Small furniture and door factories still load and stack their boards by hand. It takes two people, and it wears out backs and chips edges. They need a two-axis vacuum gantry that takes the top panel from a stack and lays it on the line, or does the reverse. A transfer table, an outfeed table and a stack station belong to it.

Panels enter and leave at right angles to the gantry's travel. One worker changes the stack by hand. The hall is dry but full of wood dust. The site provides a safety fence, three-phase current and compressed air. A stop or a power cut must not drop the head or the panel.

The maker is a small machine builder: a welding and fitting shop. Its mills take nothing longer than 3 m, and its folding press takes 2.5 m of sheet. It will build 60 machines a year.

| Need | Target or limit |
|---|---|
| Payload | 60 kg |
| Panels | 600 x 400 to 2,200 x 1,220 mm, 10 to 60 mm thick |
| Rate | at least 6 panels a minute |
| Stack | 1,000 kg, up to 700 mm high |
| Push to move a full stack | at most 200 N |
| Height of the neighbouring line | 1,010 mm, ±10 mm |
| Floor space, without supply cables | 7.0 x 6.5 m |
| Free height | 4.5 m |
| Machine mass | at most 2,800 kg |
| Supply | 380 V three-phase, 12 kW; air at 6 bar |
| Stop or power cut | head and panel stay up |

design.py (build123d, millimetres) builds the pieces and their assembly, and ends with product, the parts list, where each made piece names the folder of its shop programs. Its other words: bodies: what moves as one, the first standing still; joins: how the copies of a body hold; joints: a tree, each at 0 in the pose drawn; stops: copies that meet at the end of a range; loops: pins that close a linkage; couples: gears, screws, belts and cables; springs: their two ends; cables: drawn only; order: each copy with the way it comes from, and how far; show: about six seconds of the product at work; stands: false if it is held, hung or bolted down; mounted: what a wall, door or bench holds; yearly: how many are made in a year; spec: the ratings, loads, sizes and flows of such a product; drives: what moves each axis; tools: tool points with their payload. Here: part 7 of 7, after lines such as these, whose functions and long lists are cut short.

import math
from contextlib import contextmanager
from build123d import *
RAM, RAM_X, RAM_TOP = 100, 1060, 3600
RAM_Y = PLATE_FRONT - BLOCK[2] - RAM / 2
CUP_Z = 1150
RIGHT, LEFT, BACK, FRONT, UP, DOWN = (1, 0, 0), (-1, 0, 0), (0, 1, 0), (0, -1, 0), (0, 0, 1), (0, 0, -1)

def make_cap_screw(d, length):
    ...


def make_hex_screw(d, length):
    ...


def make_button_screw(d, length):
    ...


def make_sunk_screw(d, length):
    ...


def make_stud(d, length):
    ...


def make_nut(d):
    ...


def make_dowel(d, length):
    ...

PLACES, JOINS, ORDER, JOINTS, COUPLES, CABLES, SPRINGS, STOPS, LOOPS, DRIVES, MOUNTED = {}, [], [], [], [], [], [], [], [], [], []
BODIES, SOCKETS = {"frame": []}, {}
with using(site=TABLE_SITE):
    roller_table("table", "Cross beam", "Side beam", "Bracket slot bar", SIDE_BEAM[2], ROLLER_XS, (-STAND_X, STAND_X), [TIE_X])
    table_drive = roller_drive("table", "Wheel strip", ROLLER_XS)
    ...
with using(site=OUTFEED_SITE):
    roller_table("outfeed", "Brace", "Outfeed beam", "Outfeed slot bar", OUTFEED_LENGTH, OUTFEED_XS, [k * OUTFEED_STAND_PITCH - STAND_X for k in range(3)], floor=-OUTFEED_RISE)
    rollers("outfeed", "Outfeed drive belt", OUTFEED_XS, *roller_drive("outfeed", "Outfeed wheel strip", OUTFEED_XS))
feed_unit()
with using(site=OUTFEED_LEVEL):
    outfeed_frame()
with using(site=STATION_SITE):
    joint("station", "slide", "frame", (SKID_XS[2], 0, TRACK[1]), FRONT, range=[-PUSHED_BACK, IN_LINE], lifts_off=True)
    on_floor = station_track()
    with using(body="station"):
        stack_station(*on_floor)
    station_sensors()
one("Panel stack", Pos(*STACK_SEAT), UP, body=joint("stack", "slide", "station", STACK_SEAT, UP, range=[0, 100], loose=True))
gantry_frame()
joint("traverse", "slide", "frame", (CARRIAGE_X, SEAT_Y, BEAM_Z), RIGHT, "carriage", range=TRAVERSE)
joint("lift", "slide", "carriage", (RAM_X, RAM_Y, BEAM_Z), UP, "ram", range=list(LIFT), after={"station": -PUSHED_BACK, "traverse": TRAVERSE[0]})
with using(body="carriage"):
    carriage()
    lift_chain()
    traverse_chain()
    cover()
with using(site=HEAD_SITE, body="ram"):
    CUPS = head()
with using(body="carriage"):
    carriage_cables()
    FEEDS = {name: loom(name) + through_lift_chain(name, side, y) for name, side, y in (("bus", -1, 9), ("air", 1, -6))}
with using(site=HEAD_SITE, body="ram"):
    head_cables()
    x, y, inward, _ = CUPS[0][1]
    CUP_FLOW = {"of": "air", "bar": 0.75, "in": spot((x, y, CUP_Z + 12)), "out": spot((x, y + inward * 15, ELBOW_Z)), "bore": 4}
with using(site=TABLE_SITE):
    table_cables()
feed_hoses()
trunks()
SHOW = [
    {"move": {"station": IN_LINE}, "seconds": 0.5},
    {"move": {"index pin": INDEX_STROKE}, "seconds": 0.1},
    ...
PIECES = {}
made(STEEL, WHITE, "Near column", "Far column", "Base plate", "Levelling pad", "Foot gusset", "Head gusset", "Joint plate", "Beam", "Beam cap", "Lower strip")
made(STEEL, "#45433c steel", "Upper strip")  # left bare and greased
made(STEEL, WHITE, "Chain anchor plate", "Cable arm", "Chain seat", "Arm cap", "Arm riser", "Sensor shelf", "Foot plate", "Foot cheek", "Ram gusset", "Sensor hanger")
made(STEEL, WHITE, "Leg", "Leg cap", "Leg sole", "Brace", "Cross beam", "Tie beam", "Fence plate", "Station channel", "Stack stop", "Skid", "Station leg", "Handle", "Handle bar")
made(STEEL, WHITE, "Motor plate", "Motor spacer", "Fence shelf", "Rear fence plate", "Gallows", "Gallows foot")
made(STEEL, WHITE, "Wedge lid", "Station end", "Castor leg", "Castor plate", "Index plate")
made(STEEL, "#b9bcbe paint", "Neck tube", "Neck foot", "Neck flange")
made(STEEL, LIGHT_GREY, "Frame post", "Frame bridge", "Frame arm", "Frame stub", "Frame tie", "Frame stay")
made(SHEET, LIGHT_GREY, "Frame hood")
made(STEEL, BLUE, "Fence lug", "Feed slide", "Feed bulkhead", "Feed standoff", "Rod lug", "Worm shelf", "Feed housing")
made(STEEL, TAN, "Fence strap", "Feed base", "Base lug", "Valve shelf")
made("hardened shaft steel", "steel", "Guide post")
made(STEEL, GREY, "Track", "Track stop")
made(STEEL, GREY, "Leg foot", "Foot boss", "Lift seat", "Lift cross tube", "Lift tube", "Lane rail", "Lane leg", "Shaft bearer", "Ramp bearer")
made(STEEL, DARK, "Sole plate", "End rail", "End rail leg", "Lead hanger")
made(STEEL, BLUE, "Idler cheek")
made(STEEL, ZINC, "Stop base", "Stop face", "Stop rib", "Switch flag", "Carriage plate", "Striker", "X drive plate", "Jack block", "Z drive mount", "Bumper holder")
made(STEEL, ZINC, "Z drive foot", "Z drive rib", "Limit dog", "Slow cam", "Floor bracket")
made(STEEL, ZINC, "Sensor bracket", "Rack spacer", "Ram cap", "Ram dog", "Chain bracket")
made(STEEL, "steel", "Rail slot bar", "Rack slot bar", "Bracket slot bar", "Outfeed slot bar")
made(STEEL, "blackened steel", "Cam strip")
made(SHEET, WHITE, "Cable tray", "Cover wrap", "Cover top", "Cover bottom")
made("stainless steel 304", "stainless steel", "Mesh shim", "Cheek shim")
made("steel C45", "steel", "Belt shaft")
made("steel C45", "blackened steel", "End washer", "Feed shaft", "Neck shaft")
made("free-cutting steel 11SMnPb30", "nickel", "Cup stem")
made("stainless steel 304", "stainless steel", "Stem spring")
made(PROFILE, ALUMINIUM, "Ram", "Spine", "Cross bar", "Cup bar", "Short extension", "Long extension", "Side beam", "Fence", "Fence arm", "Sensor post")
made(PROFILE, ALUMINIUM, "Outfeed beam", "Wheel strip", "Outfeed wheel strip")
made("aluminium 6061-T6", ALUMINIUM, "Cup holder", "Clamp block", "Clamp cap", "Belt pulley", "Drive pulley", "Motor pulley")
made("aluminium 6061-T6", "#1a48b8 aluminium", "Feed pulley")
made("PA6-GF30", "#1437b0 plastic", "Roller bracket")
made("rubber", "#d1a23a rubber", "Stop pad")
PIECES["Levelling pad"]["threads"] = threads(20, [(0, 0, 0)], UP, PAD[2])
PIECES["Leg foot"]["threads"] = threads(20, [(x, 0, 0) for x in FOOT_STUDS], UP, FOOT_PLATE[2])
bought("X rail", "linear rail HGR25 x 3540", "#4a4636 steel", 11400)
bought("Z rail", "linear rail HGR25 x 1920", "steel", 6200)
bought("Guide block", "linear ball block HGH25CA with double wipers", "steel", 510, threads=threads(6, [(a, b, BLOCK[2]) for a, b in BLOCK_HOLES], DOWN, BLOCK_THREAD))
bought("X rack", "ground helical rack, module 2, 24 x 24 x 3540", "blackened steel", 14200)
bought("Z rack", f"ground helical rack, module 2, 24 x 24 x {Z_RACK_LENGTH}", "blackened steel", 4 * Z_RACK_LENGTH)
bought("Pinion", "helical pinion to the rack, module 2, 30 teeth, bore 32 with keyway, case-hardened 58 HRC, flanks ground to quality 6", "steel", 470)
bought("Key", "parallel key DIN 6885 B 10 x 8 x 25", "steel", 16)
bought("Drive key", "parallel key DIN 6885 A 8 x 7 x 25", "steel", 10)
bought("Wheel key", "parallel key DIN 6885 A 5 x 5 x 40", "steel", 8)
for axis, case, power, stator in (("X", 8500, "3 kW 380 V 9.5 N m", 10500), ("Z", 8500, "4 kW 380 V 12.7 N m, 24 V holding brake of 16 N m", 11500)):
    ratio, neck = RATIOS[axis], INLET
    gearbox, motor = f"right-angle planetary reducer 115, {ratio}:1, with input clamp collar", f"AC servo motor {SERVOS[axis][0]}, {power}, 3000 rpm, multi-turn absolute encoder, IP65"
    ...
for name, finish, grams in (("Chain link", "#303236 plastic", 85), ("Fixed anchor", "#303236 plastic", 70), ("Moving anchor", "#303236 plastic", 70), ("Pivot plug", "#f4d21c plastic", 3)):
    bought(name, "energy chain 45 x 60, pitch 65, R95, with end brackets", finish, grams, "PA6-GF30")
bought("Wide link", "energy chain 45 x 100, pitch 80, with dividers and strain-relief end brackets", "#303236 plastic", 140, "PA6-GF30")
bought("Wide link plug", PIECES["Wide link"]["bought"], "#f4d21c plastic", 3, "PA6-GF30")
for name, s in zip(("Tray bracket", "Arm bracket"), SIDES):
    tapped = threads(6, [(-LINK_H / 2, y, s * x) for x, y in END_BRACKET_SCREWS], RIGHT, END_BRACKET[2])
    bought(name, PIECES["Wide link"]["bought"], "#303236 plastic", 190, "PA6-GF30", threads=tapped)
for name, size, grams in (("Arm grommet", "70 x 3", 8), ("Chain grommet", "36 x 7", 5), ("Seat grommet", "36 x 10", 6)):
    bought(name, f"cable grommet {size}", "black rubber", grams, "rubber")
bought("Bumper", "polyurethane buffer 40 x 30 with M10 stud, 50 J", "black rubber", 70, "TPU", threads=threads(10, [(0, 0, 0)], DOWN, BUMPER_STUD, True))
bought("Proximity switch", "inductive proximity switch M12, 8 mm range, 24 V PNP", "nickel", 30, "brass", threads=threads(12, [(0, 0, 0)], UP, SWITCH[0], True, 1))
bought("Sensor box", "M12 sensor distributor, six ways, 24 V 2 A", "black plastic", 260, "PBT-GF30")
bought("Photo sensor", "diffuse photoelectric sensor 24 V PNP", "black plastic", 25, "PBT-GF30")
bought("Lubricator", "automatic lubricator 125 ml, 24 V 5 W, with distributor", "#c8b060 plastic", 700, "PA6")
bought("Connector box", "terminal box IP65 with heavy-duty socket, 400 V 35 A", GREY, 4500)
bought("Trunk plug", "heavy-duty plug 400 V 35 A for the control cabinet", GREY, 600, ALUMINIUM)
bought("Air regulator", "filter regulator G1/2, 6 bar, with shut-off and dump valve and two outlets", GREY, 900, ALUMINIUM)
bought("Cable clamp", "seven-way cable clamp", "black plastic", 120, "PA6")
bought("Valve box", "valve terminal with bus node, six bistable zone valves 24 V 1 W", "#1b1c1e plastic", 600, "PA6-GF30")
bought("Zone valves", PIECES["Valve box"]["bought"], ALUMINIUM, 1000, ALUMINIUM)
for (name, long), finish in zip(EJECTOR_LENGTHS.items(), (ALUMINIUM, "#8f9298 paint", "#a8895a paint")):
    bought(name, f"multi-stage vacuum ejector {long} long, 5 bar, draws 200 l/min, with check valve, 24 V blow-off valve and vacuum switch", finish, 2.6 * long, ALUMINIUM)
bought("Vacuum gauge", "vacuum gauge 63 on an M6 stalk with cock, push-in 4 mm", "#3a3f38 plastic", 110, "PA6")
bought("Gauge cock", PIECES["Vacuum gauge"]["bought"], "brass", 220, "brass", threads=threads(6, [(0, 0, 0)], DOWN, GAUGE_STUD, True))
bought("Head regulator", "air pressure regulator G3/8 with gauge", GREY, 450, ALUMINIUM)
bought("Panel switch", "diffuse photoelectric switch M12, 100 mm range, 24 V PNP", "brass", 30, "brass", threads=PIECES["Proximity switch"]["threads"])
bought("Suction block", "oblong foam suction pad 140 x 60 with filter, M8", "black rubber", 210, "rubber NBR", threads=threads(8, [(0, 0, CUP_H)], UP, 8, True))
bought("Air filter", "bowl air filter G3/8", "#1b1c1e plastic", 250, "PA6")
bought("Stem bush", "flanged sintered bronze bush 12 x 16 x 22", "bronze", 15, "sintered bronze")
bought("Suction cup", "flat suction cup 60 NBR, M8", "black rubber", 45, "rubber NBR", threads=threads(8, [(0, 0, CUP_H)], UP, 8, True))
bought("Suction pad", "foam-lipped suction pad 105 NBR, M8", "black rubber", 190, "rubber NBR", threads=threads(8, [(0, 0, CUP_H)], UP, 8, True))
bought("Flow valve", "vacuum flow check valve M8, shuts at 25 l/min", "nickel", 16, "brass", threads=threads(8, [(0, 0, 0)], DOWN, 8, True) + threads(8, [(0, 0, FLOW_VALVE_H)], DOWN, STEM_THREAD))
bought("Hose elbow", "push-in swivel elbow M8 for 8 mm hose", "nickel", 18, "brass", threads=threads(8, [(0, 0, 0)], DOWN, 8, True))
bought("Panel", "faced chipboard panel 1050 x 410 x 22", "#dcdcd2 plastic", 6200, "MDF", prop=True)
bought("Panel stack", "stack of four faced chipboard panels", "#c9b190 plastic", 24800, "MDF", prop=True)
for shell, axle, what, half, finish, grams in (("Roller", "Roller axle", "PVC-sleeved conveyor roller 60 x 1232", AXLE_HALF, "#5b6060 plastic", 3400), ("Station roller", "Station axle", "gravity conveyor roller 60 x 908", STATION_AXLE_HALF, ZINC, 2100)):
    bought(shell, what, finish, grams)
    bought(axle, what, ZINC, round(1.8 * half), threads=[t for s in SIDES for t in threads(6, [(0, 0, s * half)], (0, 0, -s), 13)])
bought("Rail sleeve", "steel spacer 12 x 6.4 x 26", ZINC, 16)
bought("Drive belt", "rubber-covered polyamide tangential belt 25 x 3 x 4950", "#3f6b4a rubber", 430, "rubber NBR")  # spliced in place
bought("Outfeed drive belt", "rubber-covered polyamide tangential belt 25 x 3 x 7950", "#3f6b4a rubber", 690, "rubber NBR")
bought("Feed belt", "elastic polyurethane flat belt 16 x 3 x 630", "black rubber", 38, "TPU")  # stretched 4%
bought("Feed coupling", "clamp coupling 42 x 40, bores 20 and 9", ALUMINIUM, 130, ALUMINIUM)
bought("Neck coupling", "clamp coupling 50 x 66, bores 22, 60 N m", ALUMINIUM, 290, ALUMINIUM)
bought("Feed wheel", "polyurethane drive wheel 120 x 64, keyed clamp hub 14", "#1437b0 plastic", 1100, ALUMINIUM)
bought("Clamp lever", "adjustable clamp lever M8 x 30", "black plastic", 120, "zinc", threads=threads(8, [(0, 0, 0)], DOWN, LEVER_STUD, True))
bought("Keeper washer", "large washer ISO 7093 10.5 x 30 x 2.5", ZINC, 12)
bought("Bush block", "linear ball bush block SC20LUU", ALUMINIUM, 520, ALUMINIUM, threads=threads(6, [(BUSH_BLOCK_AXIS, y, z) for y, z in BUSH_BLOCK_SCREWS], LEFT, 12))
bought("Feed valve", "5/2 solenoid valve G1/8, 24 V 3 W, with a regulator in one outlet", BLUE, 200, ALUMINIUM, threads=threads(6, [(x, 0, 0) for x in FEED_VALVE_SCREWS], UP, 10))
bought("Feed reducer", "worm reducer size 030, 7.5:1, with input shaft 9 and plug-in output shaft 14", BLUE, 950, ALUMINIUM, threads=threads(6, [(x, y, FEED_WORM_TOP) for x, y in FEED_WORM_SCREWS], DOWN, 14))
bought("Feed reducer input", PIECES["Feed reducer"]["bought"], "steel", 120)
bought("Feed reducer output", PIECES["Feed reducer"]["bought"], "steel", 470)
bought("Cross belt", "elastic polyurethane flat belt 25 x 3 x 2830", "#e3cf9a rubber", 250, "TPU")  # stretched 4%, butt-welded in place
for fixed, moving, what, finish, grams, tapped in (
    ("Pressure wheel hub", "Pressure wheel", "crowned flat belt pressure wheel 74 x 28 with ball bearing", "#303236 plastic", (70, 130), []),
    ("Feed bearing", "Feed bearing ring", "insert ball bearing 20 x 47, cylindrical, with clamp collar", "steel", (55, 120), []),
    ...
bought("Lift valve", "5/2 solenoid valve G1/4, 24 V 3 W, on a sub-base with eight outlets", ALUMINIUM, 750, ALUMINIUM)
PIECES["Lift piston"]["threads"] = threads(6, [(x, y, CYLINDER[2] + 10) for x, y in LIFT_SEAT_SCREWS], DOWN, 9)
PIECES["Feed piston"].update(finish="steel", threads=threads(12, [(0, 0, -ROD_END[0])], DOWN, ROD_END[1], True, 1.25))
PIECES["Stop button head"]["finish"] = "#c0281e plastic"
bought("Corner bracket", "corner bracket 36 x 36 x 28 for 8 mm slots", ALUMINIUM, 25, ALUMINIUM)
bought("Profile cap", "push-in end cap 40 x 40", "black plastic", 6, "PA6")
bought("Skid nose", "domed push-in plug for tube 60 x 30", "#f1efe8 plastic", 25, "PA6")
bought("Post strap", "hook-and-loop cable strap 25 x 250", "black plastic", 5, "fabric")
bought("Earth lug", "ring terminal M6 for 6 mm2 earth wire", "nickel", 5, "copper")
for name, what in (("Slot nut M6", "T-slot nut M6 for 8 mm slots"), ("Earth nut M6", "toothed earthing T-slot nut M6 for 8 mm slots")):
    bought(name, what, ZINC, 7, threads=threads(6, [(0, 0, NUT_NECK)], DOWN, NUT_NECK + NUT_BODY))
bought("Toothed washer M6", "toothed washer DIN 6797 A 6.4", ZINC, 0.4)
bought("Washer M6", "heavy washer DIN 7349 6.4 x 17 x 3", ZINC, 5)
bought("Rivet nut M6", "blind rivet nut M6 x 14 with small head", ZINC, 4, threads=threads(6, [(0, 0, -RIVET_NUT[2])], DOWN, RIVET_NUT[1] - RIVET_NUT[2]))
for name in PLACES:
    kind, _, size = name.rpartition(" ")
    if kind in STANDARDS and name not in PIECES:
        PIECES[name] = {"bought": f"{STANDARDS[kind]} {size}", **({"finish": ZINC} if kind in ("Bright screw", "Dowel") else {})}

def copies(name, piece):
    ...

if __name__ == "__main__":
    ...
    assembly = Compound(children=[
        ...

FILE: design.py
        *copies("Cap screw M6x25", make_cap_screw(6, 25)),  # Cap screw M6x25
        *copies("Sunk screw M6x80", make_sunk_screw(6, 80)),  # Sunk screw M6x80
        *copies("Cap screw M6x30", make_cap_screw(6, 30)),  # Cap screw M6x30
        *copies("Bright screw M8x16", make_cap_screw(8, 16)),  # Bright screw M8x16
        *copies("Lock nut M12x1", make_nut(12)),  # Lock nut M12x1
        *copies("Stud M20x140", make_stud(20, 140)),  # Stud M20x140
        *copies("Hex screw M16x90", make_hex_screw(16, 90)),  # Hex screw M16x90
        *copies("Nut M16", make_nut(16)),  # Nut M16
        *copies("Dowel 12x40", make_dowel(12, 40)),  # Dowel 12x40
        *copies("Cap screw M16x60", make_cap_screw(16, 60)),  # Cap screw M16x60
        *copies("Dowel 8x16", make_dowel(8, 16)),  # Dowel 8x16
        *copies("Bright screw M6x30", make_cap_screw(6, 30)),  # Bright screw M6x30
        *copies("Sunk screw M6x35", make_sunk_screw(6, 35)),  # Sunk screw M6x35
        *copies("Cap screw M10x45", make_cap_screw(10, 45)),  # Cap screw M10x45
        *copies("Cap screw M8x35", make_cap_screw(8, 35)),  # Cap screw M8x35
        *copies("Button screw M10x20", make_button_screw(10, 20)),  # Button screw M10x20
        *copies("Bright screw M8x25", make_cap_screw(8, 25)),  # Bright screw M8x25
        *copies("Cap screw M10x30", make_cap_screw(10, 30)),  # Cap screw M10x30
        *copies("Cap screw M10x100", make_cap_screw(10, 100)),  # Cap screw M10x100
        *copies("Cap screw M6x40", make_cap_screw(6, 40)),  # Cap screw M6x40
        *copies("Cap screw M8x40", make_cap_screw(8, 40)),  # Cap screw M8x40
        *copies("Cap screw M6x45", make_cap_screw(6, 45)),  # Cap screw M6x45
        *copies("Button screw M6x16", make_button_screw(6, 16)),  # Button screw M6x16
        *copies("Cap screw M8x30", make_cap_screw(8, 30)),  # Cap screw M8x30
        *copies("Bright screw M8x20", make_cap_screw(8, 20)),  # Bright screw M8x20
        *copies("Cap screw M8x20", make_cap_screw(8, 20)),  # Cap screw M8x20
    ])

product = {
    "name": "Two-axis vacuum panel gantry loader and stacker",
    "yearly": 60,
    "pieces": {name: PIECES[name] for name in PLACES},
    "bodies": BODIES,
    "joins": JOINS,
    "joints": JOINTS,
    "stops": STOPS,
    "loops": LOOPS,
    "couples": COUPLES,
    "springs": SPRINGS,
    "drives": DRIVES,
    # Panels and doors from 600 x 400 to 2,200 x 1,220, 10 to 60 thick, lie with their front edge 375 ahead of the ram.
    # At 75% vacuum a cup holds 172 N, and uncovered ones shut themselves. 60 kg at 3 m/s2 asks 770 N:
    # 66 N of the worst cup on 1,220 wide sheets, and 98 N on a 680 wide door. A zone that the panel misses stays switched off;
    # in the others five open cups at most take 125 of the ejector's 200 l/min until they have shut.
    "tools": [{"on": "Spine-1", "at": [RAM_X, RAM_Y, CUP_Z], "payload_kg": 60}],
    # The cabinet, which stands apart and is left out, takes 380 V 3~ through an isolator and a 25 A breaker.
    # It feeds these rails through the two trunks, each drive and the 24 V supply behind a breaker of its own:
    #   540 V DC link: X servo drive (3 kW, 7 A, 21 A peak, braking resistor) by "X power", 4 x 2.5 mm2, and "X encoder";
    #     Z servo drive (4 kW, 9 A, 27 A peak) by "Z power", 4 x 2.5 mm2 and a pair for the 24 V 1 A brake, and "Z encoder".
    #   380 V inverters: table rollers and outfeed rollers (0.75 kW, 2 A each), cross belts (0.25 kW, 0.8 A) and
    #     feed wheel (0.18 kW, 0.6 A), each by its own 4 x 1 mm2 cable from the table's connector box.
    #   24 V 10 A supply: "signals" to the carriage's sensor box (two X switches, three Z switches, lubricator);
    #     "bus" to the valve box (six zone valves, each ejector's blow-off valve and switch, head sensor); and from the table's box
    #     the belt lift's valve and reed switches, the feed unit's valve, the station's in-line switch and the fence, post, outfeed and stack sensors,
    #     all on inputs and outputs of the PLC. Slow and limit switches also go straight to their servo drive.
    #   Stop button, and the fence and light curtain of the site: two channels to the safety relay, which stops the drives,
    #     takes off their torque and drops the Z brake. The zone valves are bistable, so the ejectors keep the panel held even without power.
    #   Air at 6 bar: regulator, connector box, "air", head filter and regulator, valve box, ejectors; and from the regulator's second outlet
    #     to the valves of belt lift and feed unit, so that one shut-off valve dumps all.
    #   Earth runs in every motor cable, and from each trunk to its box and on to the earth screws of column, table, outfeed and gallows.
    "cables": CABLES,
    # Every screw and nut on the carriage, ram and head, and on what turns, is set with medium thread locker.
    "order": ORDER,
    "show": SHOW,
    "stands": False,
    "mounted": MOUNTED,
    "spec": {
        "grams": 2200000,
        "volts": 380,
        "watts": 9000,
        "loads": [{"on": f"Cup bar-{row + 1}", "newtons": newtons, "way": DOWN} for row, newtons in enumerate((385, 690, 690))],
        "flows": [CUP_FLOW],
    },
}
